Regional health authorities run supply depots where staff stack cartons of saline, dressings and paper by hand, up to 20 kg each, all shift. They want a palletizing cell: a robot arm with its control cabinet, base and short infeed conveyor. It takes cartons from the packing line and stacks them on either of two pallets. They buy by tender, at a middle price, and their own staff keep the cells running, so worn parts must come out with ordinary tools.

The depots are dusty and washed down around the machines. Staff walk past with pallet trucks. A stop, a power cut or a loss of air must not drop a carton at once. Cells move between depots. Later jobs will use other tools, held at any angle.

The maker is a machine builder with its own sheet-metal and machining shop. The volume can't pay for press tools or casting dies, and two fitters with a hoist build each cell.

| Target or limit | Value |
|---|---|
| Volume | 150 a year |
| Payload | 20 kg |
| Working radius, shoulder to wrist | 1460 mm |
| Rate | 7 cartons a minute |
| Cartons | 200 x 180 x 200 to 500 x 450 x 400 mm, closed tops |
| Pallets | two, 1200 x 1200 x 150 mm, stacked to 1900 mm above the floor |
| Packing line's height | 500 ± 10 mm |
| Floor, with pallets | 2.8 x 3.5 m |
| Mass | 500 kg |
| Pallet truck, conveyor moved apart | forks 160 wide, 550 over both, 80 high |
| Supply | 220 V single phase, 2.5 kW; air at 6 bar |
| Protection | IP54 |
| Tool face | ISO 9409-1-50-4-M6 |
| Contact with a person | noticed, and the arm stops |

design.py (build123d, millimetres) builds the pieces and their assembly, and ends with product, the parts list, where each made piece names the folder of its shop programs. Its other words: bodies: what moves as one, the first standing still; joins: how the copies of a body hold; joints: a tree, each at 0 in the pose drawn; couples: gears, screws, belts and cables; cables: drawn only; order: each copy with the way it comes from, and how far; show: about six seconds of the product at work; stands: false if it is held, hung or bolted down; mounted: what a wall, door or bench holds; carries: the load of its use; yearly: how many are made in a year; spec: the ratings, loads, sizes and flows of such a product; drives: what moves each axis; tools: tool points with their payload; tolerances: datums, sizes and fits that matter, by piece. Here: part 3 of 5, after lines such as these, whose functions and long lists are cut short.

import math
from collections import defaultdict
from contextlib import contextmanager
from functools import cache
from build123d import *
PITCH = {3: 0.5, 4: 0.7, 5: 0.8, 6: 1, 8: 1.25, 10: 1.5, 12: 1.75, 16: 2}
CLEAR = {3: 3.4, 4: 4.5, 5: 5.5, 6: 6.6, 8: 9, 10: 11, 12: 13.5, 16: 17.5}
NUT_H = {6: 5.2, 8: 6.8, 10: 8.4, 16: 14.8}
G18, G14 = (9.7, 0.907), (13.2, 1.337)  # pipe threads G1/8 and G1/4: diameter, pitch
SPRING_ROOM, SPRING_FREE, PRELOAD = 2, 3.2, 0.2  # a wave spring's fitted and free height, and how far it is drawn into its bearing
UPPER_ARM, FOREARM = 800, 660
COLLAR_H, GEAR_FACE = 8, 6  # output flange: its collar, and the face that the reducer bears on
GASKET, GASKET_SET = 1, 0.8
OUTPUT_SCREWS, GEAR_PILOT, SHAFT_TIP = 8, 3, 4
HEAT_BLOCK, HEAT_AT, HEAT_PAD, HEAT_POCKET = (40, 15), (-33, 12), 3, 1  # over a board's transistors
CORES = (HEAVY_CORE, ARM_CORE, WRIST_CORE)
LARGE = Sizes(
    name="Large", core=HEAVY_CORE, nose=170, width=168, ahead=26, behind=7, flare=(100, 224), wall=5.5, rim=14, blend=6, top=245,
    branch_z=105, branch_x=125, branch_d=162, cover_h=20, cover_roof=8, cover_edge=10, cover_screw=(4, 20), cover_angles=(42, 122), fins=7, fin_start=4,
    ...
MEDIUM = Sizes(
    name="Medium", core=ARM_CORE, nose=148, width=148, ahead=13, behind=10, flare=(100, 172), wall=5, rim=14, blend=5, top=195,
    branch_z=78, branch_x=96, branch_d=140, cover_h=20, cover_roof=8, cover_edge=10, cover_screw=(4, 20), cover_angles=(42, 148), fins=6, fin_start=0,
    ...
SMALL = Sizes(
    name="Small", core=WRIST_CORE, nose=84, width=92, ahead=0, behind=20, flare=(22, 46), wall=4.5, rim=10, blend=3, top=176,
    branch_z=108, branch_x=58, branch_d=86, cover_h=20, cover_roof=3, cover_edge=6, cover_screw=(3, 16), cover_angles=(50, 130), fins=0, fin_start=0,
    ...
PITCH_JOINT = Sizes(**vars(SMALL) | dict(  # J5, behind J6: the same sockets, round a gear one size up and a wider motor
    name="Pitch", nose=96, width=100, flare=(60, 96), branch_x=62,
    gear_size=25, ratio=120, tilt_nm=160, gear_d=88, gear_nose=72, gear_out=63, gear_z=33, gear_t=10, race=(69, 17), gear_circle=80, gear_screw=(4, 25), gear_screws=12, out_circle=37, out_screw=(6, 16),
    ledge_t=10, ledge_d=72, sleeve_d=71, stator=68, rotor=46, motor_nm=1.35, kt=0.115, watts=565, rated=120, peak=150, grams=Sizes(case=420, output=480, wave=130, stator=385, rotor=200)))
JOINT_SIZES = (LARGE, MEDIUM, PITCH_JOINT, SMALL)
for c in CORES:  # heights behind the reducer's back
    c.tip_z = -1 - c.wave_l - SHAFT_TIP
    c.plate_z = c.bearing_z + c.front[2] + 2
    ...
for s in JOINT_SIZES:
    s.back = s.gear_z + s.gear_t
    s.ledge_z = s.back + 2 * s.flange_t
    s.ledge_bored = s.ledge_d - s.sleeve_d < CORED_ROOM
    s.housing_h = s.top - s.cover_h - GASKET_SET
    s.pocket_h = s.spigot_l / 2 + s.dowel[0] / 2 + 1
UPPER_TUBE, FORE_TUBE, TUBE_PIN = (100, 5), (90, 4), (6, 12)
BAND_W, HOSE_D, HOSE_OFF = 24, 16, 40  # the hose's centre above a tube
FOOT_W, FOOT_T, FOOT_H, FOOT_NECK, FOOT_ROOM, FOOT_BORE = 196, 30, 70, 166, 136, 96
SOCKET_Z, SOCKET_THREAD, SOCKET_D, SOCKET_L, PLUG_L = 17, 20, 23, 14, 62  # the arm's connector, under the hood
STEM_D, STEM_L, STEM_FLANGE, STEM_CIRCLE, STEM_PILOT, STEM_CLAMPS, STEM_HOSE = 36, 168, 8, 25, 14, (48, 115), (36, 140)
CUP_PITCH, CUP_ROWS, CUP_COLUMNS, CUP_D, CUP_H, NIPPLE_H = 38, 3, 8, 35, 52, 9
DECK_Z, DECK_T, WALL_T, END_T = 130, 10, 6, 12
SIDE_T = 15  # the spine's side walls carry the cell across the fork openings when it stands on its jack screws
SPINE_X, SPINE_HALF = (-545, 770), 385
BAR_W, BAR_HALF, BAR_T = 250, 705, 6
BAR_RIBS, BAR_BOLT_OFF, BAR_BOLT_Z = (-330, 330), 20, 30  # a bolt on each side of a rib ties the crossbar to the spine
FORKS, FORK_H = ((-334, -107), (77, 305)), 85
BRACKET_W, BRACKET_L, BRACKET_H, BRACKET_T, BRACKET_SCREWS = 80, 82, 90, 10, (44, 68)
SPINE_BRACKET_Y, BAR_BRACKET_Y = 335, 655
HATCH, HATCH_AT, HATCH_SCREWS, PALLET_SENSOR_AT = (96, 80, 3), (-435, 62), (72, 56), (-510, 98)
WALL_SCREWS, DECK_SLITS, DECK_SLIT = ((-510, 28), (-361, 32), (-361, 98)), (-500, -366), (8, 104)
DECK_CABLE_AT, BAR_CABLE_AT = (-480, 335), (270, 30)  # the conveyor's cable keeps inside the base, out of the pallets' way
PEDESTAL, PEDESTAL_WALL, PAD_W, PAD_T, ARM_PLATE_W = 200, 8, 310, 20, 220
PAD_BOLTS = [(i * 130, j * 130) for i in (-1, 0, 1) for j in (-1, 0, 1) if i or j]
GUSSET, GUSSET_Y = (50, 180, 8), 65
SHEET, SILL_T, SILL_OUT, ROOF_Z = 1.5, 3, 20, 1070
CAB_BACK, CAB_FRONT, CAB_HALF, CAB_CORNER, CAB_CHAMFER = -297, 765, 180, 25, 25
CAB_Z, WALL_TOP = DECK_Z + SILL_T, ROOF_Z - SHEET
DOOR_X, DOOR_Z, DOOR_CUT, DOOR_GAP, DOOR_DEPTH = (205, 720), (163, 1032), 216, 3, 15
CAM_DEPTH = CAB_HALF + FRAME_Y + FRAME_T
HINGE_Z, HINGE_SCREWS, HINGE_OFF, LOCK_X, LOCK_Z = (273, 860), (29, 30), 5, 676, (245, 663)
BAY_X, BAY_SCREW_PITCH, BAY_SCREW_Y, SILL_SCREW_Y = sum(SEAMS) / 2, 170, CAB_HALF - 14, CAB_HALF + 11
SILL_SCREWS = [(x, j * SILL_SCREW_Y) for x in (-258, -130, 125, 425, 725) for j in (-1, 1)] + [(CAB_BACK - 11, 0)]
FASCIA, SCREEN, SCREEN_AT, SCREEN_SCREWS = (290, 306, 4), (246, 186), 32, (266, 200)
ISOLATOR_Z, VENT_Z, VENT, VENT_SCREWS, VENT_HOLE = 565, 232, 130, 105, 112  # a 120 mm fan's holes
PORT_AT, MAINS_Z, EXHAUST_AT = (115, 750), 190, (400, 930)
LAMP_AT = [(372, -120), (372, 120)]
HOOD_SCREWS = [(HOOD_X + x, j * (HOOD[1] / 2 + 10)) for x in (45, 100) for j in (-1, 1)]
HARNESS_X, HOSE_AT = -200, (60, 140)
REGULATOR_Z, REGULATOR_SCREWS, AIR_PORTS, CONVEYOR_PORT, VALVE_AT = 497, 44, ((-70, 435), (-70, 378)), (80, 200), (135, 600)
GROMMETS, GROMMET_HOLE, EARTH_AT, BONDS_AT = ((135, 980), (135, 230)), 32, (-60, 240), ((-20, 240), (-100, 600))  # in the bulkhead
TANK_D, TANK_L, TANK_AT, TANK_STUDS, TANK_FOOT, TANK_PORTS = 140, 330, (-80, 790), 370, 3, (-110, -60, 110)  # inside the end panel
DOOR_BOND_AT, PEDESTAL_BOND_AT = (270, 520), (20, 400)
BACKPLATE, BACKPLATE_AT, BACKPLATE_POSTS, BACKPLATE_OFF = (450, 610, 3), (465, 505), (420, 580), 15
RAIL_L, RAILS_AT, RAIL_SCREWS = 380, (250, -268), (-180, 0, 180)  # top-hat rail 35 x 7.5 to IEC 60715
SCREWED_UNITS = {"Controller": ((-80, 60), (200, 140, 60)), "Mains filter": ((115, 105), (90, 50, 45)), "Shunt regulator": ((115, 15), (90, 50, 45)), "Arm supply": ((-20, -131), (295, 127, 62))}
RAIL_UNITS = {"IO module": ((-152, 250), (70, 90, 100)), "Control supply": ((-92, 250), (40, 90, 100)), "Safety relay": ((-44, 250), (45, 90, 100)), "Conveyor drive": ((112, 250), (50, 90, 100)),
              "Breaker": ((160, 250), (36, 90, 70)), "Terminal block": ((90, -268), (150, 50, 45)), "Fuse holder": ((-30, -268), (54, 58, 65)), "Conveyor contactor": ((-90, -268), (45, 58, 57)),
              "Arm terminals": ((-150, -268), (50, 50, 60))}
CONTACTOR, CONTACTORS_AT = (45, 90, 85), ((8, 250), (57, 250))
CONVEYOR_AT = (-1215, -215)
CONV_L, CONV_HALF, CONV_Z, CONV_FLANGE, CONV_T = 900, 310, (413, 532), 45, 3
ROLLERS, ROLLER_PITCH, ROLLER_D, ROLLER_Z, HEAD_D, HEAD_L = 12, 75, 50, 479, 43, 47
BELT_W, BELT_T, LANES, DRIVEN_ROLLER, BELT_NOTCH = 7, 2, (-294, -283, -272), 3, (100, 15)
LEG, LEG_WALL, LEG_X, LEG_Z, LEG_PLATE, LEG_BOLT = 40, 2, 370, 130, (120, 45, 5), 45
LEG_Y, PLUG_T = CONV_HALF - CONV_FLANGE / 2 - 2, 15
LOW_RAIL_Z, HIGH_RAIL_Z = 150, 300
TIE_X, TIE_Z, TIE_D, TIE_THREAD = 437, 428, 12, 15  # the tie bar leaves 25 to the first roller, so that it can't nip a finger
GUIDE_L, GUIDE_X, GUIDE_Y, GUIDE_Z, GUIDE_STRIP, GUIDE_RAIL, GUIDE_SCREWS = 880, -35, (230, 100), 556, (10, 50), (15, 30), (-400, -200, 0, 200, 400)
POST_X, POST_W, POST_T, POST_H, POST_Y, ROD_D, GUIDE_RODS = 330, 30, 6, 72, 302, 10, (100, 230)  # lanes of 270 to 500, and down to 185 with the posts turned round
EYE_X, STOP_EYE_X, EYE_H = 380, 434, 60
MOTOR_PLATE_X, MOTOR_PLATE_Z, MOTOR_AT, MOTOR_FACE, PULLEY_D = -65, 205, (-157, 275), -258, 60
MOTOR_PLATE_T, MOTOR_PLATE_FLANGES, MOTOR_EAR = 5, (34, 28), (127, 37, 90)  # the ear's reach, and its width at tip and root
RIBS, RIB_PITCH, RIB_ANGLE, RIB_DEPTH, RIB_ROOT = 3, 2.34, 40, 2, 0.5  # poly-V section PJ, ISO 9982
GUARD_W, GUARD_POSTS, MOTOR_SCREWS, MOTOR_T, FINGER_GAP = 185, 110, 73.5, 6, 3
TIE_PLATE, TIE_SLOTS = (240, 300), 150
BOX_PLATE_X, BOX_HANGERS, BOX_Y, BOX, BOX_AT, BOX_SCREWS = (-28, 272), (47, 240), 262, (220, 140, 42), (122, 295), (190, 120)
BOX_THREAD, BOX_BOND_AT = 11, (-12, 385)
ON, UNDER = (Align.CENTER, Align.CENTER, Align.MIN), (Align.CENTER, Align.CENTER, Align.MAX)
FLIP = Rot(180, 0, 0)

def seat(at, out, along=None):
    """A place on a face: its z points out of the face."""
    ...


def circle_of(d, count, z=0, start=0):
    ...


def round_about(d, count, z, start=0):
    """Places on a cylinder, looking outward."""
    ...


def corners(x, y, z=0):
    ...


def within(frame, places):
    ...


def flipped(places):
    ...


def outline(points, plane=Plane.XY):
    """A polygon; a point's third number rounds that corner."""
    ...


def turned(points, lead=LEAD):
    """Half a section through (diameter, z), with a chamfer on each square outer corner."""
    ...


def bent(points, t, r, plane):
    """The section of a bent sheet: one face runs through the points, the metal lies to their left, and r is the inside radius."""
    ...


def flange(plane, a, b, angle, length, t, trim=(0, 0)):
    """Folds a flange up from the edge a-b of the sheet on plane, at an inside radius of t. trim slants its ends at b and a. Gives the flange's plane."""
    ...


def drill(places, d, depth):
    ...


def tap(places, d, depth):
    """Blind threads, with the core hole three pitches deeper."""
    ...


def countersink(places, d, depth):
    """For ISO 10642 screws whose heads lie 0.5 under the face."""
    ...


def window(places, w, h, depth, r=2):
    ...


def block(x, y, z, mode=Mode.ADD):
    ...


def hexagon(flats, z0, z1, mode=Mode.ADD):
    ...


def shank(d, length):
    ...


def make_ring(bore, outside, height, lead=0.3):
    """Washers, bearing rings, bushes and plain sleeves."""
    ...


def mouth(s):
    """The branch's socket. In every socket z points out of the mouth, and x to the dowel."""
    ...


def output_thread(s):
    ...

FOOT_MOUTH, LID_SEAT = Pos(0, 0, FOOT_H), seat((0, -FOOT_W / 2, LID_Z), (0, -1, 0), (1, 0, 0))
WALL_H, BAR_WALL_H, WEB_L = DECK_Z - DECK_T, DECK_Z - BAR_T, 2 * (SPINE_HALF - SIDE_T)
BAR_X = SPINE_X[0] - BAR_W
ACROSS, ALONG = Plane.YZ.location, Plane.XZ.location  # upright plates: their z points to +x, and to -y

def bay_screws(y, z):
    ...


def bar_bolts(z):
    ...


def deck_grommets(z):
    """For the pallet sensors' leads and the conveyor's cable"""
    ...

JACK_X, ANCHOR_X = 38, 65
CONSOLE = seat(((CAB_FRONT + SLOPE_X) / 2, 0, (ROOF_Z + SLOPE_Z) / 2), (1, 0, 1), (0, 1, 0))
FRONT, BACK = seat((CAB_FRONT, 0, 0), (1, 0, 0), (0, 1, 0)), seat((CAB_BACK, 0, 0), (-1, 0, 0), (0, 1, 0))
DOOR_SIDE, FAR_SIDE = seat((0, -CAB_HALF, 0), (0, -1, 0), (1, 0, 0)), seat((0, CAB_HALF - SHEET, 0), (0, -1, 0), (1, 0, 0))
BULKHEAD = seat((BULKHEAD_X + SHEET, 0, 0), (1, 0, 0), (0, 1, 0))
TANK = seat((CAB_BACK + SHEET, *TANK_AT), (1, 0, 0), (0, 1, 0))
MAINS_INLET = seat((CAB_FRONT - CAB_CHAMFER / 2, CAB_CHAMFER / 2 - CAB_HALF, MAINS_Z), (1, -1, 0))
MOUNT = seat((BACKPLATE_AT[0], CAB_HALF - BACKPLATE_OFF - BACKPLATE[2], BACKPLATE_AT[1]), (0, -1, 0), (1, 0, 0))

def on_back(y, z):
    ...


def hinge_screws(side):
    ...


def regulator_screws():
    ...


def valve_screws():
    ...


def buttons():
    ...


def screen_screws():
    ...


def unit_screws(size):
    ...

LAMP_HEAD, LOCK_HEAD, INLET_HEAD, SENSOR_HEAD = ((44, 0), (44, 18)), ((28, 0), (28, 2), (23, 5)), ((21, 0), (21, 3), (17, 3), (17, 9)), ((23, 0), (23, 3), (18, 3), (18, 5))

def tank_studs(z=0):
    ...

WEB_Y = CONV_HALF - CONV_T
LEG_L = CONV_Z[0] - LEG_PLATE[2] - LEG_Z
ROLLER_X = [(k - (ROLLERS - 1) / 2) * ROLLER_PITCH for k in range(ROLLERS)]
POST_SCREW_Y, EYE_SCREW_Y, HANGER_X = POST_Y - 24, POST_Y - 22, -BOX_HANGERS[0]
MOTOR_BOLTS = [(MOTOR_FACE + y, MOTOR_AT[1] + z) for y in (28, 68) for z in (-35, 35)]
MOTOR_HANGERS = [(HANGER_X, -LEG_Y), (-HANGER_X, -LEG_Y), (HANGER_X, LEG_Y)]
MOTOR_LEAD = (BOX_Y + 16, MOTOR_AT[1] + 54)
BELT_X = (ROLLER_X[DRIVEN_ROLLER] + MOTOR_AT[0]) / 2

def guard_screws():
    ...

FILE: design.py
@cache
def make_finger_guard():
    """Closes the channel in which the belts run, its infeed end and its spare notch; it slides along the rollers when a belt is changed"""
    y, low, top, end = CONV_FLANGE - CONV_HALF + 2 * SHEET, CONV_Z[0] + 1, CONV_Z[1] - SHEET, CONV_L / 2
    face = Plane((0, y, 0), x_dir=(1, 0, 0), z_dir=(0, -1, 0))
    with BuildPart() as guard:
        extrude(outline([(-end, low), (end, low, 3), (end, top - 3, 3), (-end, top - 3)], face), SHEET)
        flange(face, (-end, top - 3), (-end, low), 90, CONV_FLANGE - 2, SHEET)
        left, right = (-BELT_X + side * (BELT_NOTCH[0] / 2 - 5) for side in (-1, 1))
        block((left, right), (y - SHEET, y), (low - 3, low))
        flange(face, (left, low - 3), (right, low - 3), 90, BELT_NOTCH[1] - 2, SHEET)
        for x in (-EYE_X, EYE_X):
            block((x - 15, x + 15), (y - SHEET, y), (top - 3, top))
            flange(face, (x + 15, top), (x - 15, top), 90, 26, SHEET)
        drill([seat((x, y, ROLLER_Z), (0, 1, 0)) for x in ROLLER_X], ROLLER_D + 2 * FINGER_GAP, SHEET)
        drill([seat((-TIE_X, y, TIE_Z), (0, 1, 0))], TIE_D + 2, SHEET)
        drill(guard_screws(), CLEAR[6], SHEET)
    return guard.part


@cache
def make_tie_bar():
    with BuildPart() as bar:
        Cylinder(TIE_D / 2, 2 * WEB_Y)
        tap([Pos(0, 0, WEB_Y), Pos(0, 0, -WEB_Y) * FLIP], 6, TIE_THREAD)
    return bar.part


def square_tube(length):
    with BuildPart() as tube:
        with BuildSketch():
            RectangleRounded(LEG, LEG, 2 * LEG_WALL)
            RectangleRounded(LEG - 2 * LEG_WALL, LEG - 2 * LEG_WALL, LEG_WALL, mode=Mode.SUBTRACT)
        extrude(amount=length / 2, both=True)
    return tube.part


@cache
def make_leg():
    return square_tube(LEG_L)


@cache
def make_long_rail():
    return square_tube(2 * LEG_X - LEG)


@cache
def make_cross_rail():
    return square_tube(2 * LEG_Y - LEG)


@cache
def make_leg_plate():
    with BuildPart() as plate:
        with BuildSketch():
            RectangleRounded(*LEG_PLATE[:2], 4)
        extrude(amount=-LEG_PLATE[2])
        drill([Pos(side * LEG_BOLT, 0) for side in (-1, 1)], CLEAR[6], LEG_PLATE[2])
    return plate.part


@cache
def make_leg_plug():
    with BuildPart() as plate:
        with BuildSketch():
            RectangleRounded(LEG, LEG, 2 * LEG_WALL)
        extrude(amount=-PLUG_T)
        Hole(8)
    return plate.part


@cache
def make_levelling_foot():
    with BuildPart() as foot:
        revolve(turned([(0, 0), (78, 0), (78, 8), (60, 17), (22, 26), (22, 34), (16, 34), (16, 150), (0, 150)]))
    return foot.part


def tie_slots(z):
    return [Pos(side * TIE_SLOTS / 2, z) for side in (-1, 1)]


TIE_BOLT_Z = DECK_Z + 62


@cache
def make_tie_plate():
    """Welded across the legs at the base's end; its slots let the conveyor be levelled."""
    wide, narrow, (low, high) = LEG_Y - 10, TIE_PLATE[0] / 2, (LOW_RAIL_Z + LEG / 2 + 2, TIE_PLATE[1])
    half = [(narrow, low, 4), (narrow, high, 8), (wide, high, 4), (wide, CONV_Z[0] - 14, 4)]
    with BuildPart() as plate:
        extrude(outline([*half, *[(-y, z, r) for y, z, r in half[::-1]]]), 4)
        window(within(Pos(0, 0, 4), tie_slots(TIE_BOLT_Z + 36)), CLEAR[8], 96, 4, CLEAR[8] / 2)
    return plate.part


@cache
def make_tie_angle():
    reach = BAR_X + 40 - CONVEYOR_AT[0] - LEG_X - LEG / 2 - 4
    with BuildPart() as angle:
        extrude(bent([(0, TIE_BOLT_Z - DECK_Z + 16), (0, 0), (reach, 0)], 4, 4, Plane.XZ), TIE_PLATE[0] / 2 - 20, both=True)
        drill([seat((4, side * TIE_SLOTS / 2, TIE_BOLT_Z - DECK_Z), (1, 0, 0)) for side in (-1, 1)], CLEAR[8], 4)
        drill([Pos(reach - 18, side * TIE_SLOTS / 2, 4) for side in (-1, 1)], CLEAR[6], 4)
    return angle.part


@cache
def make_roller_axle():
    with BuildPart() as axle:
        revolve(turned([(0, -WEB_Y), (12, -WEB_Y), (12, HEAD_L - WEB_Y + 4), (16, HEAD_L - WEB_Y + 4), (16, WEB_Y - HEAD_L - 4), (12, WEB_Y - HEAD_L - 4), (12, WEB_Y), (0, WEB_Y)], 0.3))
        drill([Pos(0, 0, WEB_Y), Pos(0, 0, -WEB_Y) * FLIP], 8, 16)
    return axle.part


HEAD_Y = WEB_Y - 4 - HEAD_L


def make_roller_tube():
    return make_ring(ROLLER_D - 3, ROLLER_D, 2 * HEAD_Y, 0)


@cache
def make_roller_head():
    """Holds the bearing, and has three lanes for poly-V belts; z runs outward from the tube's end."""
    lanes = [p for y in LANES[::-1] for z in [-y - HEAD_Y] for p in ((ROLLER_D - 3, z - 4), (HEAD_D, z - 4), (HEAD_D, z + 4), (ROLLER_D - 3, z + 4))]
    with BuildPart() as head:
        revolve(turned([(17, -10), (ROLLER_D - 3, -10), (ROLLER_D - 3, 0), (ROLLER_D, 0), (ROLLER_D, 10), (ROLLER_D - 3, 10), *lanes, (ROLLER_D - 3, HEAD_L), (12.1, HEAD_L), (12.1, 0.1), (17, 0.1)], 0))
    return head.part


@cache
def make_belt(span, d0, d1):
    """Round two pulleys, at x = 0 and x = span. Its ribs, which lie in their grooves, are left off"""
    lean = math.asin((d0 - d1) / 2 / span)
    with BuildPart() as belt:
        for more, mode in ((BELT_T, Mode.ADD), (0, Mode.SUBTRACT)):
            ends = [(x, d / 2 + more) for x, d in ((0, d0), (span, d1))]
            (a, b), (c, d) = [[(x + r * math.sin(lean), side * r * math.cos(lean)) for side in (1, -1)] for x, r in ends]
            with BuildSketch():
                with BuildLine():
                    ThreePointArc(a, (-ends[0][1], 0), b)
                    Line(b, d)
                    ThreePointArc(d, (span + ends[1][1], 0), c)
                    Line(c, a)
                make_face()
            extrude(amount=BELT_W / 2, both=True, mode=mode)
    return belt.part


DRIVE_SPAN = math.hypot(ROLLER_X[DRIVEN_ROLLER] - MOTOR_AT[0], ROLLER_Z - MOTOR_AT[1])
MOTOR_SEAT = seat((MOTOR_AT[0], MOTOR_FACE, MOTOR_AT[1]), (0, -1, 0), (1, 0, 0))


@cache
def make_motor_plate():
    """Hangs across the conveyor; the motor's bracket slides in its slots to tension the belt, and an ear along the near side frame takes the belt's pull."""
    x, z0, z1, t, half = MOTOR_PLATE_X, MOTOR_PLATE_Z, CONV_Z[0], MOTOR_PLATE_T, CONV_HALF - 6
    (upper, lower), (reach, tip, root) = MOTOR_PLATE_FLANGES, MOTOR_EAR
    with BuildPart() as plate:
        extrude(bent([(x + upper, z1), (x, z1), (x, z0), (x + lower, z0)], t, t, Plane.XZ), half, both=True)
        extrude(outline([(x + upper, -half), (x + reach, -half, t), (x + reach, tip - half, t), (x + upper, root - half)], Plane.XY.offset(z1)), -t)
        drill([Pos(*at, z1) for at in MOTOR_HANGERS], CLEAR[6], t)
        window([seat((x + t, y, z), (1, 0, 0), (0, 1, 0)) for y, z in MOTOR_BOLTS], CLEAR[6], 30, t, CLEAR[6] / 2)
        drill([seat((x + t, *MOTOR_LEAD), (1, 0, 0))], GROMMET_HOLE, t)
    return plate.part


BOX_SEAT = seat((BOX_AT[0], BOX_Y + CONV_T, BOX_AT[1]), (0, 1, 0), (1, 0, 0))


@cache
def make_box_plate():
    """Hangs under the far side frame, and carries the junction box on its outer face."""
    (x0, x1), top = BOX_PLATE_X, CONV_Z[0]
    with BuildPart() as plate:
        extrude(bent([(CONV_HALF - 6, top), (BOX_Y, top), (BOX_Y, MOTOR_PLATE_Z)], CONV_T, CONV_T, Plane.YZ.offset(x0)), x1 - x0)
        drill([Pos(x, LEG_Y, top) for x in BOX_HANGERS], CLEAR[6], CONV_T)
        drill(within(BOX_SEAT, corners(*BOX_SCREWS)), CLEAR[4], CONV_T)
    return plate.part


@cache
def make_junction_box():
    with BuildPart() as box:
        with BuildSketch():
            RectangleRounded(*BOX[:2], 6)
        extrude(amount=BOX[2])
        drill(flipped(corners(*BOX_SCREWS)), 4, BOX_THREAD)
    return box.part


def guard_posts(z):
    return [MOTOR_SEAT * Pos(side * GUARD_POSTS / 2, -13, z) for side in (-1, 1)]


@cache
def make_motor_bracket():
    """Carries the motor, and closes the belt guard's back."""
    y, low = MOTOR_FACE - MOTOR_T, MOTOR_PLATE_Z + 8
    with BuildPart() as bracket:
        extrude(bent([(MOTOR_AT[0] - GUARD_W / 2, y), (MOTOR_PLATE_X, y), (MOTOR_PLATE_X, MOTOR_FACE + 84)], MOTOR_T, MOTOR_T, Plane.XY.offset(low)), CONV_Z[0] - 8 - low)
        drill([MOTOR_SEAT * Pos(0, 0, MOTOR_T)], 37, MOTOR_T)
        drill(within(MOTOR_SEAT, corners(MOTOR_SCREWS, MOTOR_SCREWS, MOTOR_T)), CLEAR[6], MOTOR_T)
        drill(guard_posts(MOTOR_T) + [seat((MOTOR_PLATE_X, y, z), (1, 0, 0)) for y, z in MOTOR_BOLTS], 6, MOTOR_T)
    return bracket.part


@cache
def make_gearmotor():
    with BuildPart() as motor:
        with BuildSketch():
            RectangleRounded(90, 90, 8)
        extrude(amount=-75)
        Cylinder(44, 200, align=UNDER)
        block((-24, 24), (40, 68), (-160, -100))
        Cylinder(18, 3, align=ON)
        drill([Pos(0, 0, 3)], 15.1, 23)
        drill([Pos(0, 0, -12)], 22, 8)
        drill(corners(MOTOR_SCREWS, MOTOR_SCREWS), 6, 14)
    return motor.part


@cache
def make_gearmotor_shaft():
    with BuildPart() as shaft:
        revolve(turned([(0, -19.9), (21.8, -19.9), (21.8, -12.1), (14.98, -12.1), (14.98, 38), (0, 38)]))
        block((6.5, 8), (-8, 8), (8, 38), Mode.SUBTRACT)
    return shaft.part


PULLEY_Z, SET_SCREW_Z = MOTOR_FACE - LANES[2], 28


RIB_Z = [PULLEY_Z + (k - (RIBS - 1) / 2) * RIB_PITCH for k in range(RIBS)]
RIB_MOUTH = RIB_ROOT + 2 * RIB_DEPTH * math.tan(math.radians(RIB_ANGLE / 2))


@cache
def pulley_blank():
    with BuildPart() as blank:
        revolve(turned([(15, PULLEY_Z - 6), (PULLEY_D, PULLEY_Z - 6), (PULLEY_D, PULLEY_Z + 6), (32, PULLEY_Z + 6), (32, 36), (15, 36)]))
    return blank.part


@cache
def make_motor_pulley():
    """With the grooves of a poly-V belt 3 PJ"""
    root = PULLEY_D - 2 * RIB_DEPTH
    with BuildPart() as pulley:
        add(pulley_blank())
        for z in RIB_Z:
            revolve(turned([(PULLEY_D, z - RIB_MOUTH / 2), (PULLEY_D, z + RIB_MOUTH / 2), (root, z + RIB_ROOT / 2), (root, z - RIB_ROOT / 2)], 0), mode=Mode.SUBTRACT)
        drill(round_about(32, 1, SET_SCREW_Z), 6, 10)
    return pulley.part

GUARD_POST_L = MOTOR_FACE - MOTOR_T + CONV_HALF - SHEET


@cache
def make_guard_post():
    with BuildPart() as post:
        hexagon(10, 0, GUARD_POST_L)
        revolve(turned([(0, 0), (6, 0), *shank(6, MOTOR_T)], 0))
        drill([Pos(0, 0, GUARD_POST_L)], 6, 12)
    return post.part


@cache
def make_belt_guard():
    x0, x1, z0, z1 = MOTOR_AT[0] - GUARD_W / 2 + 2 * SHEET, MOTOR_PLATE_X - 1 - 2 * SHEET, MOTOR_PLATE_Z + 2 * SHEET, CONV_Z[0] - 1
    face, depth = Plane((0, -CONV_HALF, 0), x_dir=(-1, 0, 0), z_dir=(0, 1, 0)), GUARD_POST_L - 2.5
    with BuildPart() as guard:
        extrude(outline([(-x1, z0), (-x0, z0), (-x0, z1), (-x1, z1)], face), SHEET)
        for a, b in (((-x1 + SHEET, z0), (-x0 - SHEET, z0)), ((-x0, z0 + SHEET), (-x0, z1)), ((-x1, z1), (-x1, z0 + SHEET))):
            flange(face, a, b, 90, depth, SHEET)
        drill(guard_posts(MOTOR_FACE + CONV_HALF), CLEAR[6], SHEET)
    return guard.part


def guide_rods():
    return [Pos(side * POST_X - GUIDE_X, 0) for side in (-1, 1)]


@cache
def make_guide_strip():
    """z points to the cartons."""
    t, h = GUIDE_STRIP
    with BuildPart() as strip:
        Box(GUIDE_L, h, t, align=UNDER)
        countersink([Pos(x, 0) for x in GUIDE_SCREWS], 5, t)
    return strip.part


@cache
def make_guide_rail():
    t, h = GUIDE_RAIL
    with BuildPart() as rail:
        Box(GUIDE_L, h, t, align=UNDER)
        drill([Pos(x, 0) for x in GUIDE_SCREWS], 5, t)
        drill(guide_rods(), ROD_D, t)
    return rail.part


@cache
def make_guide_post():
    """Stands on the side frame; x points away from the cartons."""
    low, high = GUIDE_Z - CONV_Z[1] - CLEAR[ROD_D] / 2, POST_H - POST_T
    with BuildPart() as post:
        extrude(bent([(-36, 0), (0, 0), (0, POST_H)], POST_T, POST_T, Plane.XZ), POST_W / 2, both=True)
        window([seat((0, 0, (low + high) / 2), (1, 0, 0), (0, 1, 0))], CLEAR[ROD_D], high - low, POST_T, CLEAR[ROD_D] / 2)
        drill([Pos(POST_SCREW_Y - POST_Y, 0, POST_T)], CLEAR[6], POST_T)
    return post.part


@cache
def make_threaded_rod(d, length):
    with BuildPart() as rod:
        revolve(turned([(0, 0), (d, 0), *shank(d, length)], 0))
    return rod.part


@cache
def make_sensor_bracket():
    with BuildPart() as bracket:
        extrude(bent([(-36, 0), (0, 0), (0, EYE_H + 18)], CONV_T, CONV_T, Plane.XZ), 16, both=True)
        drill([seat((0, 0, EYE_H), (1, 0, 0))], 18.5, CONV_T)
        drill([Pos(EYE_SCREW_Y - POST_Y, 0, CONV_T)], CLEAR[6], CONV_T)
    return bracket.part


@cache
def make_stop_sensor():
    with BuildPart() as sensor:
        with BuildSketch():
            RectangleRounded(28, 40, 3)
        extrude(amount=24)
        drill([Pos(0, 0, 24)], CLEAR[6], 24)
        drill([Pos(0, 0, 24)], 11, 7)
    return sensor.part


# ---------------------------------------------------------------- the list of pieces
PIECES = {}
GREY, WHITE, BLACK, SILVER = "#c4ccd1 paint", "white paint", "#17191c paint", "#d2d2d0 paint"
AL, STEEL, THIN = "aluminium 6061-T6", "mild steel S235", "steel DC01"


def made(material, finish, *names):
    for name in names:
        PIECES[name] = {"folder": name.lower().replace(" ", "_"), "material": material, "finish": finish}


def bought(name, what, finish=None, grams=None, material=None, threads=None):
    PIECES[name] = {key: value for key, value in dict(bought=what, finish=finish, grams=grams, material=material, threads=threads).items() if value}


def threads(places, d, depth, pitch=None, male=False):
    return [{"male": male, "d": d, "pitch": pitch or PITCH[d], "from": list(at.position), "to": list((at * Pos(0, 0, -depth)).position)} for at in places]


def stud(d, length, pitch=None):
    return threads([Pos()], d, length, pitch, True)


for s in JOINT_SIZES:
    n, g = s.name, s.grams
    made("aluminium A356", GREY, f"{n} housing")  # the foundry heat-treats it to T6 before it is bored; the steps leave that out
    made(AL, GREY, f"{n} cover")
    made("rubber EPDM", "grey rubber", f"{n} cover gasket")
    made(AL, "aluminium", f"{n} output flange", f"{n} motor sleeve", f"{n} bearing plate", f"{n} cable tube")
    reducer = f"strain wave reducer made to order: hollow gear set size {s.gear_size}, {s.ratio}:1, in a case of {s.gear_d} with crossed-roller bearing for {s.tilt_nm} N m"
    motor = f"frameless servo motor {s.stator} x {s.core.stack}, 48 V {s.watts} W, {s.motor_nm} N m, {s.kt} N m/A"
    bought(f"{n} reducer case", reducer, "blackened steel", g.case, "steel")
    bought(f"{n} reducer output", reducer, "steel", g.output, "steel", threads(flipped(circle_of(s.out_circle, OUTPUT_SCREWS, GEAR_FACE)), s.out_screw[0], output_thread(s)))
    bought(f"{n} wave generator", reducer, "steel", g.wave, "steel")
    bought(f"{n} stator", motor, "copper", g.stator, "steel")
    bought(f"{n} rotor", motor, "blackened steel", g.rotor, "steel")
    bought(f"{n} wiper", f"wiper ring {s.gear_d - 8} x {s.gear_d} x 4", "black rubber", material="rubber NBR")
    bought(f"{n} cable liner", f"flanged PTFE liner for a bore of {s.core.tube[0] - 2 * s.core.tube[1]}, cut to length", "white plastic", material="PTFE")
made("aluminium A356", GREY, "Shoulder housing", "Elbow housing")
made(AL, "aluminium", "Base output flange", "Roll output flange", "Large heat block", "Medium heat block")
bought("Gap pad", "thermal gap pad {} x {} x {}, 6 W/mK".format(*HEAT_BLOCK, HEAT_PAD), "grey rubber", material="silicone")
for c in CORES:
    n, brake = c.name, f"spring-applied brake {c.brake_nm} N m, 48 V {c.brake_watts} W"
    made("alloy steel 42CrMo4", "steel", f"{c.own} motor shaft")
    made(AL, "aluminium", f"{n} rotor ring")
    made("FR4", "green plastic", f"{c.own} drive board")
    for end, number in (("front", c.front_name), ("rear", c.rear_name), ("tail", c.tail_name)):
        # both rings of the front bearing are pressed, so it has C3 clearance
        what = f"ball bearing {number}-2RS C3" if end == "front" else "BEARING 6805" if number == "6805" else f"ball bearing {number}-2RS"
        for ring, share in (("inner", 0.3), ("outer", 0.7)):
            bought(f"{n} {end} bearing {ring} ring", what, "steel", round(share * getattr(c.grams, end)), "steel")
    bought(f"{n} lip seal", "shaft seal {} x {} x {}".format(*c.seal), "black rubber", material="rubber NBR")
    for piece, what in (("wave spring", f"wave spring washer {c.rear[1] - 1} x {c.rear[1] - 1 - 2 * c.spring[0]:g}, free {SPRING_FREE}, {c.spring[2]} N at {SPRING_ROOM}"),
                        ("bore clip", f"circlip without lugs for a bore of {c.front[1]}"), ("shaft clip", f"circlip without lugs for a shaft of {c.front[0]}"),
                        ("wave clip", f"circlip without lugs for a shaft of {c.wave_seat}")):
        bought(f"{n} {piece}", what, "blackened steel", material="spring steel")
        PIECES[f"{n} {piece}"]["flexible"] = True
    bought(f"{c.own} harness grip", f"split strain-relief grommet for three cables, hole {c.board_hole}", "black rubber", material="rubber EPDM")
    bought(f"{c.own} brake", brake, "blackened steel", round(0.9 * c.brake_grams), "steel")
    bought(f"{c.own} brake disc", brake, "#6b5a48 plastic", round(0.1 * c.brake_grams), "steel")
    for end, (_, outside, _, pairs) in (("motor", c.motor_ring), ("output", c.output_ring)):  # poles this fine have no field left 3 away, so neither ring disturbs the other
        bought(f"{n} {end} encoder ring", f"magnetic nonius ring {outside}, {pairs} and {pairs - 1} pole pairs, on a steel hub bored H6", "dark grey plastic", material="steel")
    bought(f"{c.own} board post", f"hex spacer M3 x {c.post}, male-female", "brass", material="brass", threads=stud(3, 5) + threads([Pos(0, 0, c.post)], 3, 8))

made(AL, GREY, "Foot", "Tool flange")
made("aluminium 5052-H32", GREY, "Foot lid")
made(AL, "#141517 paint", "Shoulder flange", "Elbow flange", "Roll flange", "Wrist flange", "Upper arm tube", "Forearm tube", "Chamber cap")
made(AL, "aluminium", "Stem", "Bridge plate", "Guide rail")
made("aluminium 6063-T6", "aluminium", "Vacuum chamber")
made("rubber NBR", "black rubber", "Cap gasket")
made("rubber EPDM", "grey rubber", "Lid gasket", "Screen gasket")
made(STEEL, BLACK, "Deck", "Spine wall", "Spine web", "Spine head", "Spine tail", "Crossbar top", "Crossbar inner wall", "Crossbar outer wall", "Crossbar end", "Base hatch", "Floor bracket",
     "Pedestal pad", "Pedestal foot", "Pedestal tube", "Pedestal gusset", "Arm plate")
made(THIN, WHITE, "Sill", "Door panel", "Far panel", "Front panel", "End panel", "Roof", "Bulkhead", "Door frame", "Door", "Bay cover")
made(THIN, BLACK, "Cable hood")
made("foam", "black rubber", "Door gasket")
made("acrylic", "#10141f plastic", "Fascia")
made("galvanised steel DX51D", "zinc steel", "Backplate")
made(STEEL, SILVER, "Side frame", "End stop", "Nip strip", "Leg", "Long rail", "Cross rail", "Leg plate", "Leg plug", "Tie plate", "Tie angle", "Motor plate", "Motor bracket", "Box plate")
made(THIN, SILVER, "Belt guard", "Finger guard")
made(STEEL, "zinc steel", "Guide post", "Sensor bracket", "Tie bar")
made(AL, "aluminium", "Motor pulley")
made("HDPE", "#0fe0a8 plastic", "Guide strip")
for name, places, d, depth in (("Floor bracket", [Pos(JACK_X, 0, BRACKET_T)], 10, BRACKET_T), ("Leg plug", [Pos()], 16, PLUG_T), ("Guide rail", guide_rods(), ROD_D, GUIDE_RAIL[0])):
    PIECES[name]["threads"] = threads(places, d, depth)

for name, tube in (("Upper arm band", UPPER_TUBE), ("Forearm band", FORE_TUBE)):
    bought(name, f"band clip {tube[0]} x {BAND_W} with M6 boss", "stainless steel", material="stainless steel 304", threads=threads([seat((tube[0] / 2 + 14, 0, 0), (1, 0, 0))], 6, 10))
    PIECES[name]["flexible"] = True
bought("Hose holder", f"conduit holder {HOSE_D} on an M6 stud", "black plastic", 14, "PA6", stud(6, 8))
bought("Stem clamp", f"double pipe clip {STEM_D} / {HOSE_D}", "black plastic", material="PA6")
bought("Cup", f"bellows suction cup {CUP_D}, G1/8, with check valve", "#0b3fc4 rubber", 11, "silicone")
bought("Cup nipple", PIECES["Cup"]["bought"], "aluminium", 7, AL, stud(G18[0], 6, G18[1]))
bought("Ejector", "vacuum ejector G1/4, 6 bar, 110 l/min, with silencer, non-return valve and 24 V release valve, IP54 with plug", "white plastic", 70, AL, stud(G14[0], 6, G14[1]))
bought("Tube splitter", "push-in Y connector 8 to 2 x 6", "black plastic", 18, "PA6")
bought("Vacuum switch", "vacuum switch G1/8, 24 V, IP54 with plug", "white plastic", 20, AL, stud(G18[0], 5, G18[1]))
coupling = (SOCKET_D, SOCKET_L - 5, 1)
bought("Arm socket", "hybrid panel socket M20 x 1.5, 2 x 50 A and 6 signal pins, IP54", "nickel", 90, "brass", stud(SOCKET_THREAD, 9, 1.5) + threads([Pos(0, 0, SOCKET_L)], *coupling, male=True))
bought("Arm plug", "hybrid cable plug, 2 x 50 A and 6 signal pins, IP54", "nickel", 140, "brass", threads([Pos(0, 0, 5) * FLIP], *coupling))
bought("Gland", "cable gland M20 x 1.5", "nickel", 30, "brass", stud(20, 8, 1.5))
for d, pitch in ((16, 1.5), (18, 1), (20, 1.5), (22, 1.5)):
    bought(f"Lock nut M{d}", f"panel nut M{d} x {pitch}", "nickel", material="brass", threads=threads([Pos(0, 0, 4)], d, 4, pitch))
bought("Pallet sensor", "diffuse photoelectric sensor M18, range 100, 24 V, IP54 with plug", "nickel", 60, "brass", stud(18, 40, 1))
bought("Carton sensor", "photoelectric sensor M18, 24 V, IP54 with plug", "black plastic", 30, "PA6", stud(18, 24, 1))
bought("Stop sensor", "photoelectric block sensor, 24 V, IP54 with plug", "black plastic", 35, "ABS")
bought("Clinch nut", "CLINCH M4")
bought("Frame clinch nut", "CLINCH M6")
bought("Washer M16", "ISO7089 M16")
bought("Standoff", f"STANDOFF M6x{BACKPLATE_OFF}")
bought("Mounting rail", f"top-hat rail 35 x 7.5 x {RAIL_L}", "zinc steel", material="steel")
for name, what, finish, grams in (
        ("Controller", "robot controller with CAN FD and Ethernet, 24 V 40 W", "dark grey paint", 1600), ("Mains filter", "mains filter 250 V 16 A", "aluminium", 400),
        ("Shunt regulator", "braking shunt regulator 48 V 300 W", "aluminium", 500), ("Arm supply", "power supply 230 V to 48 V 42 A, 2000 W, with fan", "aluminium", 2400),
        ("IO module", "I/O module 24 V, 16 in, 16 out", "light grey plastic", 220), ("Control supply", "power supply 230 V to 24 V 5 A, 120 W", "aluminium", 600),
        ("Safety relay", "two-channel safety relay 24 V, monitored reset, 3 instant and 4 delayed contacts", "yellow plastic", 350), ("Conveyor drive", "inverter 230 V 200 W with safe torque off", "dark grey plastic", 600),
        ("Fuse holder", "fuse block 58 V DC for a top-hat rail, with a bolt-down MIDI fuse 40 A and two blade fuses 2 A", "white plastic", 190), ("Conveyor contactor", "contactor 230 V 9 A, coil 24 V", "light grey plastic", 220),
        ("Arm terminals", "terminal block 48 V 57 A, with six signal terminals", "grey plastic", 150),
        ("Breaker", "two-pole circuit breaker 230 V 16 A with 30 mA residual-current trip", "white plastic", 260), ("Terminal block", "terminal block 230 V 32 A with earth terminals", "grey plastic", 350),
        ("Contactor", "contactor 48 V 50 A, coil 24 V", "light grey plastic", 450)):
    bought(name, what, finish, grams, AL if name in SCREWED_UNITS else "PA6 V0")
bought("Touchscreen", "touchscreen 12 inch, 24 V 12 W", "#1c2740 plastic", 1500, "ABS", threads(corners(*SCREEN_SCREWS), 4, 9))
bought("Stop button", "emergency stop button 22 mm, latching", "red plastic", 40, "PA6", stud(22, 18, 1.5))
bought("Push button", "push button 22 mm", "stainless steel", 25, "PA6", stud(22, 18, 1.5))
bought("Service port", "panel USB socket 22 mm with cap", "grey plastic", 25, "PA6", stud(22, 18, 1.5))
bought("Isolator handle", "rotary isolator 230 V 25 A, two poles", "#d8351a plastic", 70, "PA6", stud(22, 18, 1.5))
bought("Isolator", PIECES["Isolator handle"]["bought"], "grey plastic", 90, "PA6 V0", threads([Pos()], 22, 18, 1.5))
bought("Contact block", "contact block for 22 mm buttons, two contacts, 24 V", "dark grey plastic", 35, "PA6 V0", threads([Pos()], 22, 18, 1.5))
bought("Lamp base", "LED beacon 24 V 2 W", "black plastic", 35, "ABS", stud(22, 18, 1.5))
bought("Lamp dome", PIECES["Lamp base"]["bought"], "white plastic", 15, "PC")
bought("Mains inlet", "panel mains connector 230 V 16 A, M16, IP54", "black plastic", 25, "PA6 V0", stud(16, 12, 1.5))
bought("Vent grille", "fan grille 120 with filter mat", "#dcdedd plastic", 70, "ABS")
bought("Fan", "fan 120 x 38, 24 V 6 W", "black plastic", 260, "PBT-GF30", threads(corners(VENT_SCREWS, VENT_SCREWS), 4, 12))
for name in ("Frame leaf", "Door leaf"):
    bought(name, "screw-on hinge 50 x 50", "#8d9088 paint", material="zinc")
for name in ("Lock housing", "Lock spindle", "Lock cam"):
    bought(name, "quarter-turn cam lock 22 mm", "#77797c paint", material="zinc")
PIECES["Lock housing"]["threads"], PIECES["Lock spindle"]["threads"] = stud(22, CAM_DEPTH - 0.1, 1.5), threads([Pos(0, 0, -CAM_DEPTH - 4) * FLIP], 4, 10)
bought("Wide washer", "washer DIN 9021 M4", "zinc steel", material="steel")
bought("Filter regulator", "air filter-regulator G1/4, 10 bar", "#c9cbc8 paint", 420, AL)
bought("Regulator knob", PIECES["Filter regulator"]["bought"], "black plastic", 30, "acetal (POM)")
bought("Air elbow", "bulkhead elbow for 8 mm tube", "nickel", 45, "brass", stud(16, 10, 1.5))
bought("Hose elbow", f"conduit elbow M20 for {HOSE_D} mm hose", "black plastic", 30, "PA6", stud(20, 10, 1.5))
bought("Solenoid valve", "3/2 solenoid valve G1/4, latching, 24 V 3 W, IP54 with plug", "aluminium", 260, AL, threads([Pos(side * 18, 0) for side in (-1, 1)], 4, 10))
bought("Air tank", "air reservoir 4.5 l, 10 bar, with non-return valve and 24 V pressure switch, IP54 with plug", "aluminium", 1900, AL)
for name in ("Upper grommet", "Lower grommet"):
    bought(name, f"membrane grommet IP65 for a {GROMMET_HOLE} mm hole", "black rubber", material="rubber EPDM")
for name, t in (("Grommet", SHEET), ("Plate grommet", MOTOR_PLATE_T), ("Wall grommet", BAR_T), ("Deck grommet", DECK_T)):
    bought(name, f"grommet for a {GROMMET_HOLE} mm hole in {t} mm sheet", "black rubber", material="rubber EPDM")
bought("Earth stud", "STUD M6x16")
bought("Weld stud", "weld stud M6 x 12, ISO 13918 PT", "copper", material=STEEL, threads=threads([Pos(0, 0, 12)], 6, 11, male=True))
bought("Levelling foot", "levelling foot 80, M16 x 120", "stainless steel", 380, "steel", threads([Pos(0, 0, 150)], 16, 116, male=True))
roller = f"poly-V conveyor roller {ROLLER_D} x {2 * WEB_Y}, with ball bearings"
bought("Roller axle", roller, "steel", 560, "steel", threads([Pos(0, 0, WEB_Y), Pos(0, 0, -WEB_Y) * FLIP], 8, 16))
bought("Roller tube", roller, "stainless steel", 900, "stainless steel 304")
bought("Roller head", roller, "black plastic", 90, "PA6")
bought("Roller belt", "poly-V belt 3 PJ 286", "black rubber", material="rubber")
bought("Drive belt", "poly-V belt 3 PJ 584", "black rubber", material="rubber")
gearmotor = "geared motor 90 mm, 230 V 120 W, 12.5:1, IP54"
bought("Gearmotor", gearmotor, "#202225 paint", 4600, AL, threads(corners(MOTOR_SCREWS, MOTOR_SCREWS), 6, 14))
bought("Gearmotor shaft", gearmotor, "steel", 95, "steel")
bought("Guard post", "hex spacer M6, male-female", "zinc steel", material="steel", threads=stud(6, MOTOR_T) + threads([Pos(0, 0, GUARD_POST_L)], 6, 12))
bought("Junction box", "terminal box 220 x 140 x 42, IP65, with glands", "light grey plastic", 420, "PC", threads(flipped(corners(*BOX_SCREWS)), 4, BOX_THREAD))
bought("Set screw", "ISO4026 M6x10")
for d in NUT_H:
    bought(f"Nut M{d}", f"ISO4032 M{d}")

# ---------------------------------------------------------------- where each copy sits, in the order of assembly
PLACES, BODIES, JOINS, STEPS = defaultdict(list), defaultdict(list, ground=[]), [], [[]]
JOINTS, COUPLES, DRIVES = [], [], []
STANDARDS = {"Cap screw": "ISO4762", "Countersunk screw": "ISO10642", "Button screw": "ISO7380", "Bolt": "ISO4017"}
X, Y, Z = Vector(1, 0, 0), Vector(0, 1, 0), Vector(0, 0, 1)


def numbers(vector):
    return [round(v, 5) + 0 for v in vector]


def out(at):
    return Plane(at).z_dir


def place(piece, at, body="ground"):
    PLACES[piece].append(at)
    BODIES[body].append(name := f"{piece}-{len(PLACES[piece])}")
    return name


def step(names, way=None, travel=0):
    STEPS[-1].append({"put": names, **({} if way is None else {"from": numbers(way), "travel": travel})})
    return names[0]


def fit(piece, at, way=None, travel=0, body="ground", **joins):
    """Puts one copy in, from that way; a keyword such as weld=[...] joins it to other copies."""
    name = step([place(piece, at, body)], way, travel)
    JOINS.extend([name, other, kind] for kind, others in joins.items() for other in others)
    return name


def fit_all(piece, places, travel, body="ground", way=1, **joins):
    """Puts copies in, each along its own z."""
    names, ways = [place(piece, at, body) for at in places], defaultdict(list)
    for name, at in zip(names, places):
        ways[tuple(numbers(out(at) * way))].append(name)
        JOINS.extend([name, other, kind] for kind, others in joins.items() for other in others)
    for direction, some in ways.items():
        step(some, direction, travel)
    return names


def screws(kind, d, length, places, body="ground", clear=2, black=False):
    bought(f"{kind} M{d}x{length}", f"{STANDARDS[kind]} M{d}x{length}", "blackened steel" if black or kind == "Cap screw" else "zinc steel")
    return fit_all(f"{kind} M{d}x{length}", places, length + clear, body)


def nuts(d, places, travel):
    return fit_all(f"Nut M{d}", places, travel)


def dowels(d, length, places, into, body="ground", pull=False):
    """places are their outer ends."""
    piece = f"{'Pull dowel' if pull else 'Dowel'} {d}x{length}"
    bought(piece, f"pull dowel DIN 7979 {d} x {length}", "steel", material="steel") if pull else bought(piece, f"ISO2338 {d}x{length}")
    return fit_all(piece, raised(places, -length), length + (25 if pull else 2), body, press=[into])


def earth_point(at, on, body="ground"):
    """A stud on bare metal, and the nut that holds a ring terminal on it. The terminal and its toothed washer are left off"""
    fit("Weld stud", at, out(at), 5, body, weld=[on])
    fit("Nut M6", at * Pos(0, 0, 2), out(at), 12, body)
    return at


def through_door(count):
    """The copies of the last steps come in through the door's opening, and then go onto the bulkhead."""
    STEPS[-1][-count:] = [{"put": last["put"], "path": [[120, 0, 0], [0, -2 * CAB_HALF, 0]]} for last in STEPS[-1][-count:]]


def raised(places, z):
    return [at * Pos(0, 0, z) for at in places]


def behind(places, t=SHEET):
    return flipped(raised(places, -t))


def through_panel(piece, at, length, nut, t=SHEET, clear=2):
    """A device on its thread, and its nut from behind."""
    name = fit(piece, at, out(at), length + 2)
    fit(nut, at * Pos(0, 0, -t) * (FLIP if nut.startswith("Lock nut") else Pos()), -out(at), length + clear)
    return name


@contextmanager
def group(name, way=None, travel=0):
    """What is built aside, and then put in as one."""
    STEPS.append([])
    yield
    steps = STEPS.pop()
    STEPS[-1].append({"group": name, "steps": steps})
    step([f"@{name}"], way, travel)


def panel(piece, at, way, travel, *hardware, **joins):
    """A sheet gets its self-clinching hardware first, as (piece, places, the side that it comes from), and then goes in."""
    with group(f"{piece.lower()} {len(PLACES[piece]) + 1}", way, travel):
        name = fit(piece, at, **joins)
        for kind, places, side in hardware:
            fit_all(kind, places, 20, way=side, press=[name])
    return name


# Every screw of the arm, the gripper and the conveyor goes in with medium thread-locker, and the arm's sockets and the cabinet's sill with a film of sealant; neither is listed
# Base: the spine is welded under its deck and the crossbar under its top (MIG), and they are bolted together.
DECK = Pos(0, 0, WALL_H)
with group("spine"):
    deck = fit("Deck", DECK)
    walls = [fit("Spine wall", Pos(0, y, 0) * ALONG, -Z, 20, weld=[deck]) for y in (SIDE_T - SPINE_HALF, SPINE_HALF)]
    for piece, x in [("Spine head", SPINE_X[0]), *[("Spine web", x) for x0, x1 in FORKS for x in (x0 - WALL_T, x1)], ("Spine tail", SPINE_X[1] - END_T)]:
        fit(piece, Pos(x, 0, 0) * ACROSS, -Z, WALL_H + 10, weld=[deck, *walls])
    fit("Pedestal pad", Pos(0, 0, DECK_Z), Z, 20, weld=[deck])
    PALLET_SENSORS = [seat((PALLET_SENSOR_AT[0], side * SPINE_HALF, PALLET_SENSOR_AT[1]), Y * side) for side in (-1, 1)]
    for side, sensor in zip((-1, 1), PALLET_SENSORS):
        through_panel("Pallet sensor", sensor, 40, "Lock nut M18", SIDE_T)
        hatch = seat((HATCH_AT[0], side * SPINE_HALF, HATCH_AT[1]), Y * side, X)
        fit("Base hatch", hatch, Y * side, 10)
        screws("Button screw", 6, 10, within(hatch, corners(*HATCH_SCREWS, HATCH[2])) + [seat((x, side * SPINE_HALF, z), Y * side) for x, z in WALL_SCREWS])
    fit_all("Deck grommet", deck_grommets(DECK_Z), 16, snap=[deck])
with group("crossbar", -X, 20):
    top = fit("Crossbar top", Pos(0, 0, BAR_WALL_H))
    walls = [fit(piece, Pos(x, 0, 0) * ACROSS, -Z, 20, weld=[top]) for piece, x in (("Crossbar inner wall", SPINE_X[0] - BAR_T), ("Crossbar outer wall", BAR_X))]
    for y in (BAR_T - BAR_HALF, BAR_HALF, *[rib + BAR_T / 2 for rib in BAR_RIBS]):
        fit("Crossbar end", Pos(BAR_X, y, 0) * ALONG, -Z, BAR_WALL_H + 10, weld=[top, *walls])
    for wall, x in zip(walls, (SPINE_X[0], BAR_X + BAR_T)):
        fit_all("Wall grommet", [seat((x, *BAR_CABLE_AT), X)], 12, snap=[wall])
screws("Bolt", 12, 20, flipped(within(Pos(SPINE_X[0] - BAR_T, 0, 0) * ACROSS, bar_bolts(0))))
for at in [Pos(SPINE_X[1], j * SPINE_BRACKET_Y) for j in (-1, 1)] + [Pos(BAR_X, j * BAR_BRACKET_Y) * Rot(0, 0, 180) for j in (-1, 1)]:
    fit("Floor bracket", at, Plane(at).x_dir, 20)
    bolts, on_crossbar = [at * seat((BRACKET_T, side * BRACKET_SCREWS[0] / 2, BRACKET_SCREWS[1]), X) for side in (-1, 1)], at.position.X < 0
    screws("Bolt", 10, 25 if on_crossbar else 20, bolts)
    if on_crossbar:
        nuts(10, behind(bolts, BRACKET_T + BAR_T), 12)
    nuts(10, [at * Pos(JACK_X, 0, BRACKET_T)], 15)
    screws("Bolt", 10, 30, [at * Pos(JACK_X, 0, 30)])

POST_Z = DECK_Z + 2 * PAD_T
with group("pedestal", Z, 20):
    plate = fit("Pedestal foot", Pos(0, 0, POST_Z - PAD_T))
    post = fit("Pedestal tube", Pos(0, 0, POST_Z), Z, 20, weld=[plate])
    for turn in (0, 180):
        for side in (-1, 1):
            fit("Pedestal gusset", Rot(0, 0, turn) * Pos(PEDESTAL / 2, side * GUSSET_Y, POST_Z) * ALONG, X if turn == 0 else -X, GUSSET[0] + 20, weld=[plate, post])
    arm_plate = fit("Arm plate", Pos(0, 0, ROOF_Z - PAD_T), Z, 20, weld=[post])
    PEDESTAL_BOND = earth_point(seat((PEDESTAL_BOND_AT[0], PEDESTAL / 2, PEDESTAL_BOND_AT[1]), Y), post)
fit_all("Washer M16", [Pos(x, y, POST_Z) for x, y in PAD_BOLTS], 5)
screws("Bolt", 16, 40, [Pos(x, y, POST_Z + 3) for x, y in PAD_BOLTS])

# Cabinet: one weldment (TIG), fitted out on the bench and lowered over the pedestal.
ROOF = Pos(0, 0, ROOF_Z)
with group("cabinet", Z, ROOF_Z):
    sill = fit("Sill", Pos(0, 0, DECK_Z))
    EARTH = BULKHEAD * Pos(*EARTH_AT)
    bulkhead = panel("Bulkhead", Pos(), Z, 20, ("Earth stud", raised([EARTH], -SHEET), -1), weld=[sill])
    far_panel = panel("Far panel", Pos(), Y, 30, ("Clinch nut", within(FAR_SIDE * Pos(*EXHAUST_AT), corners(VENT_SCREWS, VENT_SCREWS)), 1),
                      ("Standoff", within(FAR_SIDE * Pos(*BACKPLATE_AT), corners(*BACKPLATE_POSTS, -SHEET)), -1), weld=[sill, bulkhead])
    with group("door side", -Y, 30):
        door_panel = panel("Door panel", Pos(), None, 0, ("Clinch nut", behind(hinge_screws(-1)), 1), weld=[sill, bulkhead])
        frame = fit("Door frame", Pos(), Y, 20, weld=[door_panel])
    front_panel = fit("Front panel", Pos(), X, 300, weld=[sill, far_panel, door_panel])
    with group("back", Z, 20):
        end_panel = panel("End panel", Pos(), None, 0, ("Clinch nut", behind(regulator_screws()), 1), weld=[sill])
        fit_all("Weld stud", within(TANK, tank_studs()), 5, weld=[end_panel])
    roof = panel("Roof", ROOF, Z, 20, ("Clinch nut", behind([ROOF * Pos(*at) for at in HOOD_SCREWS]), 1), weld=[far_panel, door_panel, end_panel, front_panel, bulkhead])
    nuts(6, raised([EARTH], 1), 16)
    BONDS = [earth_point(BULKHEAD * Pos(*at), bulkhead) for at in BONDS_AT]
    through_door(2 * len(BONDS))
    for piece, at in zip(("Upper grommet", "Lower grommet"), GROMMETS):
        fit(piece, BULKHEAD * Pos(*at), X, 8, snap=[bulkhead])
    fit_all("Grommet", [ROOF * Pos(HARNESS_X, 0)], 8, snap=[roof])
    fit("Solenoid valve", BULKHEAD * Pos(*VALVE_AT, -SHEET), -X, 40)
    screws("Button screw", 4, 8, valve_screws())
    through_door(1)
    fit("Air tank", TANK, X, 20)
    nuts(6, within(TANK, tank_studs(TANK_FOOT)), 12)

    REGULATOR = seat((CAB_BACK, 0, REGULATOR_Z), -X, -Y)
    fit("Regulator knob", Pos(CAB_BACK - 32, 0, REGULATOR_Z + 34), Z, 12, press=[fit("Filter regulator", REGULATOR, -X, 20)])
    screws("Button screw", 4, 8, raised(regulator_screws(), 2))
    AIR_ELBOWS = [seat((CAB_BACK, y, z), -X, -Y) for y, z in AIR_PORTS]
    for at in AIR_ELBOWS:
        through_panel("Air elbow", at, 10, "Lock nut M16")
    through_panel("Gland", on_back(*CONVEYOR_PORT), 8, "Lock nut M20")
    through_panel("Hose elbow", ROOF * Pos(*HOSE_AT), 10, "Lock nut M20")
    for at in LAMP_AT:
        step([place("Lamp base", ROOF * Pos(*at)), place("Lamp dome", ROOF * Pos(*at, LAMP_HEAD[-1][1]))], Z, 20)
        fit_all("Lock nut M22", behind([ROOF * Pos(*at)]), 20)

    fit("Fascia", CONSOLE, out(CONSOLE), 10, glue=[front_panel])  # an elastic bead all round keeps water from behind it
    fit("Screen gasket", CONSOLE * Pos(0, SCREEN_AT, -SHEET - (GASKET + GASKET_SET) / 2), -out(CONSOLE), 20)
    fit("Touchscreen", CONSOLE * Pos(0, SCREEN_AT, -SHEET - GASKET_SET), -out(CONSOLE), 20)
    screws("Button screw", 4, 12, raised(screen_screws(), FASCIA[2]))
    for k, at in enumerate(raised(buttons(), FASCIA[2])):
        through_panel("Push button" if k else "Stop button", at, 18, "Contact block", SHEET + FASCIA[2])
    through_panel("Isolator handle", FRONT * Pos(0, ISOLATOR_Z), 18, "Isolator")
    through_panel("Service port", FRONT * Pos(*PORT_AT), 18, "Lock nut M22")
    through_panel("Mains inlet", MAINS_INLET, 12, "Lock nut M16", clear=100)
    fit("Fan", FRONT * Pos(0, VENT_Z, -SHEET), -X, 50)
    for at, length in ((FRONT * Pos(0, VENT_Z), 16), (FAR_SIDE * Pos(*EXHAUST_AT, -SHEET) * FLIP, 12)):
        fit("Vent grille", at, out(at), 10)
        screws("Button screw", 4, length, within(at, corners(VENT_SCREWS, VENT_SCREWS, 6)))

    with group("electrics", -Y, 2 * CAB_HALF):
        fit("Backplate", MOUNT)
        rails = {v: fit("Mounting rail", MOUNT * Pos(0, v), -Y, 10) for v in RAILS_AT}
        screws("Button screw", 4, 6, [MOUNT * Pos(u, v, 1) for u in RAIL_SCREWS for v in RAILS_AT])
        for piece, (at, size) in SCREWED_UNITS.items():
            fit(piece, MOUNT * Pos(*at), -Y, 110)
            screws("Button screw", 4, 6, within(MOUNT * Pos(*at, 2), unit_screws(size)))
        for piece, at in [(piece, at) for piece, (at, size) in RAIL_UNITS.items()] + [("Contactor", at) for at in CONTACTORS_AT]:
            fit(piece, MOUNT * Pos(*at), -Y, 110, snap=[rails[at[1]]])
    screws("Button screw", 6, 12, within(MOUNT, corners(*BACKPLATE_POSTS)))
    fit("Door gasket", Pos(), -Y, 30, glue=[frame])

    HINGES, LOCKS = [DOOR_SIDE * Pos(DOOR_X[0] + DOOR_GAP / 2, z, HINGE_OFF) for z in HINGE_Z], [DOOR_SIDE * Pos(LOCK_X, z) for z in LOCK_Z]
    with group("door", -Y, 40):
        door = fit("Door", Pos(), body="door")
        fit_all("Clinch nut", behind(hinge_screws(1)), 16, "door", press=[door])
        DOOR_BOND = earth_point(behind([DOOR_SIDE * Pos(*DOOR_BOND_AT)])[0], door, "door")
        for k, at in enumerate(LOCKS, 1):
            lock = [place("Lock housing", at, "door"), place("Lock spindle", at, f"lock {k}")]
            step(lock, -Y, 30)
            fit_all("Lock nut M22", behind([at]), 30, "door")
            JOINTS.append({"name": f"lock {k}", "type": "hinge", "on": "door", "moves": f"lock {k}", "at": list(at.position), "axis": [0, -1, 0], "range": [0, 90], "holds_by": lock})
    for k, at in reversed(list(enumerate(LOCKS, 1))):
        fit("Lock cam", at * Pos(0, 0, -CAM_DEPTH), Y, 12, f"lock {k}")
        fit_all("Wide washer", behind([at], CAM_DEPTH + 4), 8, f"lock {k}")
        screws("Button screw", 4, 8, behind([at], CAM_DEPTH + 5), f"lock {k}", 40)
    for at in HINGES:
        step([place("Frame leaf", at), place("Door leaf", at, "door")], -Y, 15)
    for side, body in ((-1, "ground"), (1, "door")):
        screws("Button screw", 4, 10, raised(hinge_screws(side), HINGE_OFF - 1), body)
    JOINTS.insert(0, {"name": "door", "type": "hinge", "on": "ground", "moves": "door", "at": list(HINGES[0].position), "axis": [0, 0, -1], "range": [0, 169], "after": {"lock 1": 90, "lock 2": 90}, "holds_by": "hand"})
screws("Button screw", 5, 12, [Pos(x, y, CAB_Z) for x, y in SILL_SCREWS])
for at in (Pos(BAY_X, 0), Pos(BAY_X, 0) * Rot(0, 0, 180)):
    panel("Bay cover", at, -Plane(at).y_dir, 60, ("Clinch nut", behind([at * Pos(side * BAY_SCREW_PITCH / 2, -BAY_SCREW_Y, WALL_TOP) for side in (-1, 1)]), 1))
screws("Button screw", 5, 12, bay_screws(SILL_SCREW_Y, CAB_Z + SHEET))
screws("Button screw", 4, 8, bay_screws(BAY_SCREW_Y, ROOF_Z))

# Arm. Each joint's frame follows from the one before it.
SHOULDER_Z, ARM_Y = ROOF_Z + FOOT_H + LARGE.branch_z, -LARGE.branch_x - LARGE.branch_z
ELBOW_Z, FOREARM_Y = SHOULDER_Z + UPPER_ARM, ARM_Y + MEDIUM.branch_z + MEDIUM.branch_x

TOOL_Y = FOREARM_Y - PITCH_JOINT.branch_z - SMALL.branch_x


def joint_frame(s, centre, axis, branch):
    return seat(Vector(centre) - axis * s.branch_z, axis, branch)


J1 = joint_frame(LARGE, (0, 0, SHOULDER_Z), Z, -Y)
J2 = joint_frame(LARGE, (0, ARM_Y, SHOULDER_Z), -Y, Z)
J3 = joint_frame(MEDIUM, (0, ARM_Y, ELBOW_Z), -Y, -Z)
J4 = joint_frame(MEDIUM, (0, FOREARM_Y, ELBOW_Z), X, -Y)
J5 = joint_frame(PITCH_JOINT, (-FOREARM, FOREARM_Y, ELBOW_Z), Y, X)
J6 = joint_frame(SMALL, (-FOREARM, TOOL_Y, ELBOW_Z), Z, Y)
ROLL, TOOL = J4 * Rot(0, 0, 90), J6 * Rot(0, 0, 90)
# size, frame, the socket that its output sits in, the housing's body, the output's body; then the body that moves, its axis, range and speed
AXES = {
    "base": (LARGE, J1, ROOF * FOOT_MOUTH, "turret", "ground", "turret", Z, (-360, 360), 100),
    "shoulder": (LARGE, J2, J1 * mouth(LARGE), "upper arm", "turret", "upper arm", Y, (-125, 125), 80),
    "elbow": (MEDIUM, J3, J4 * mouth(MEDIUM), "upper arm", "elbow", "elbow", Y, (-70, 250), 80),
    "forearm roll": (MEDIUM, J4, ROLL, "elbow", "forearm", "forearm", X, (-180, 180), 80),
    "wrist pitch": (PITCH_JOINT, J5, J6 * mouth(SMALL), "forearm", "wrist", "wrist", Y, (-360, 360), 200),
    "tool turn": (SMALL, J6, TOOL, "wrist", "tool", "tool", Z, (-360, 360), 360)}
FACED, BOLTED = {"shoulder": "Shoulder", "elbow": "Elbow"}, {"base": "Base", "forearm roll": "Roll"}  # the joints with a housing, and with an output flange, of their own
HOUSINGS, OUTPUTS = {}, {}


def bearing(c, end, at, way, travel, inner, outer):
    """inner and outer are the bodies of its rings."""
    rings = [place(f"{c.name} {end} bearing inner ring", at, inner), place(f"{c.name} {end} bearing outer ring", at, outer)]
    step(rings, way, travel)
    return rings
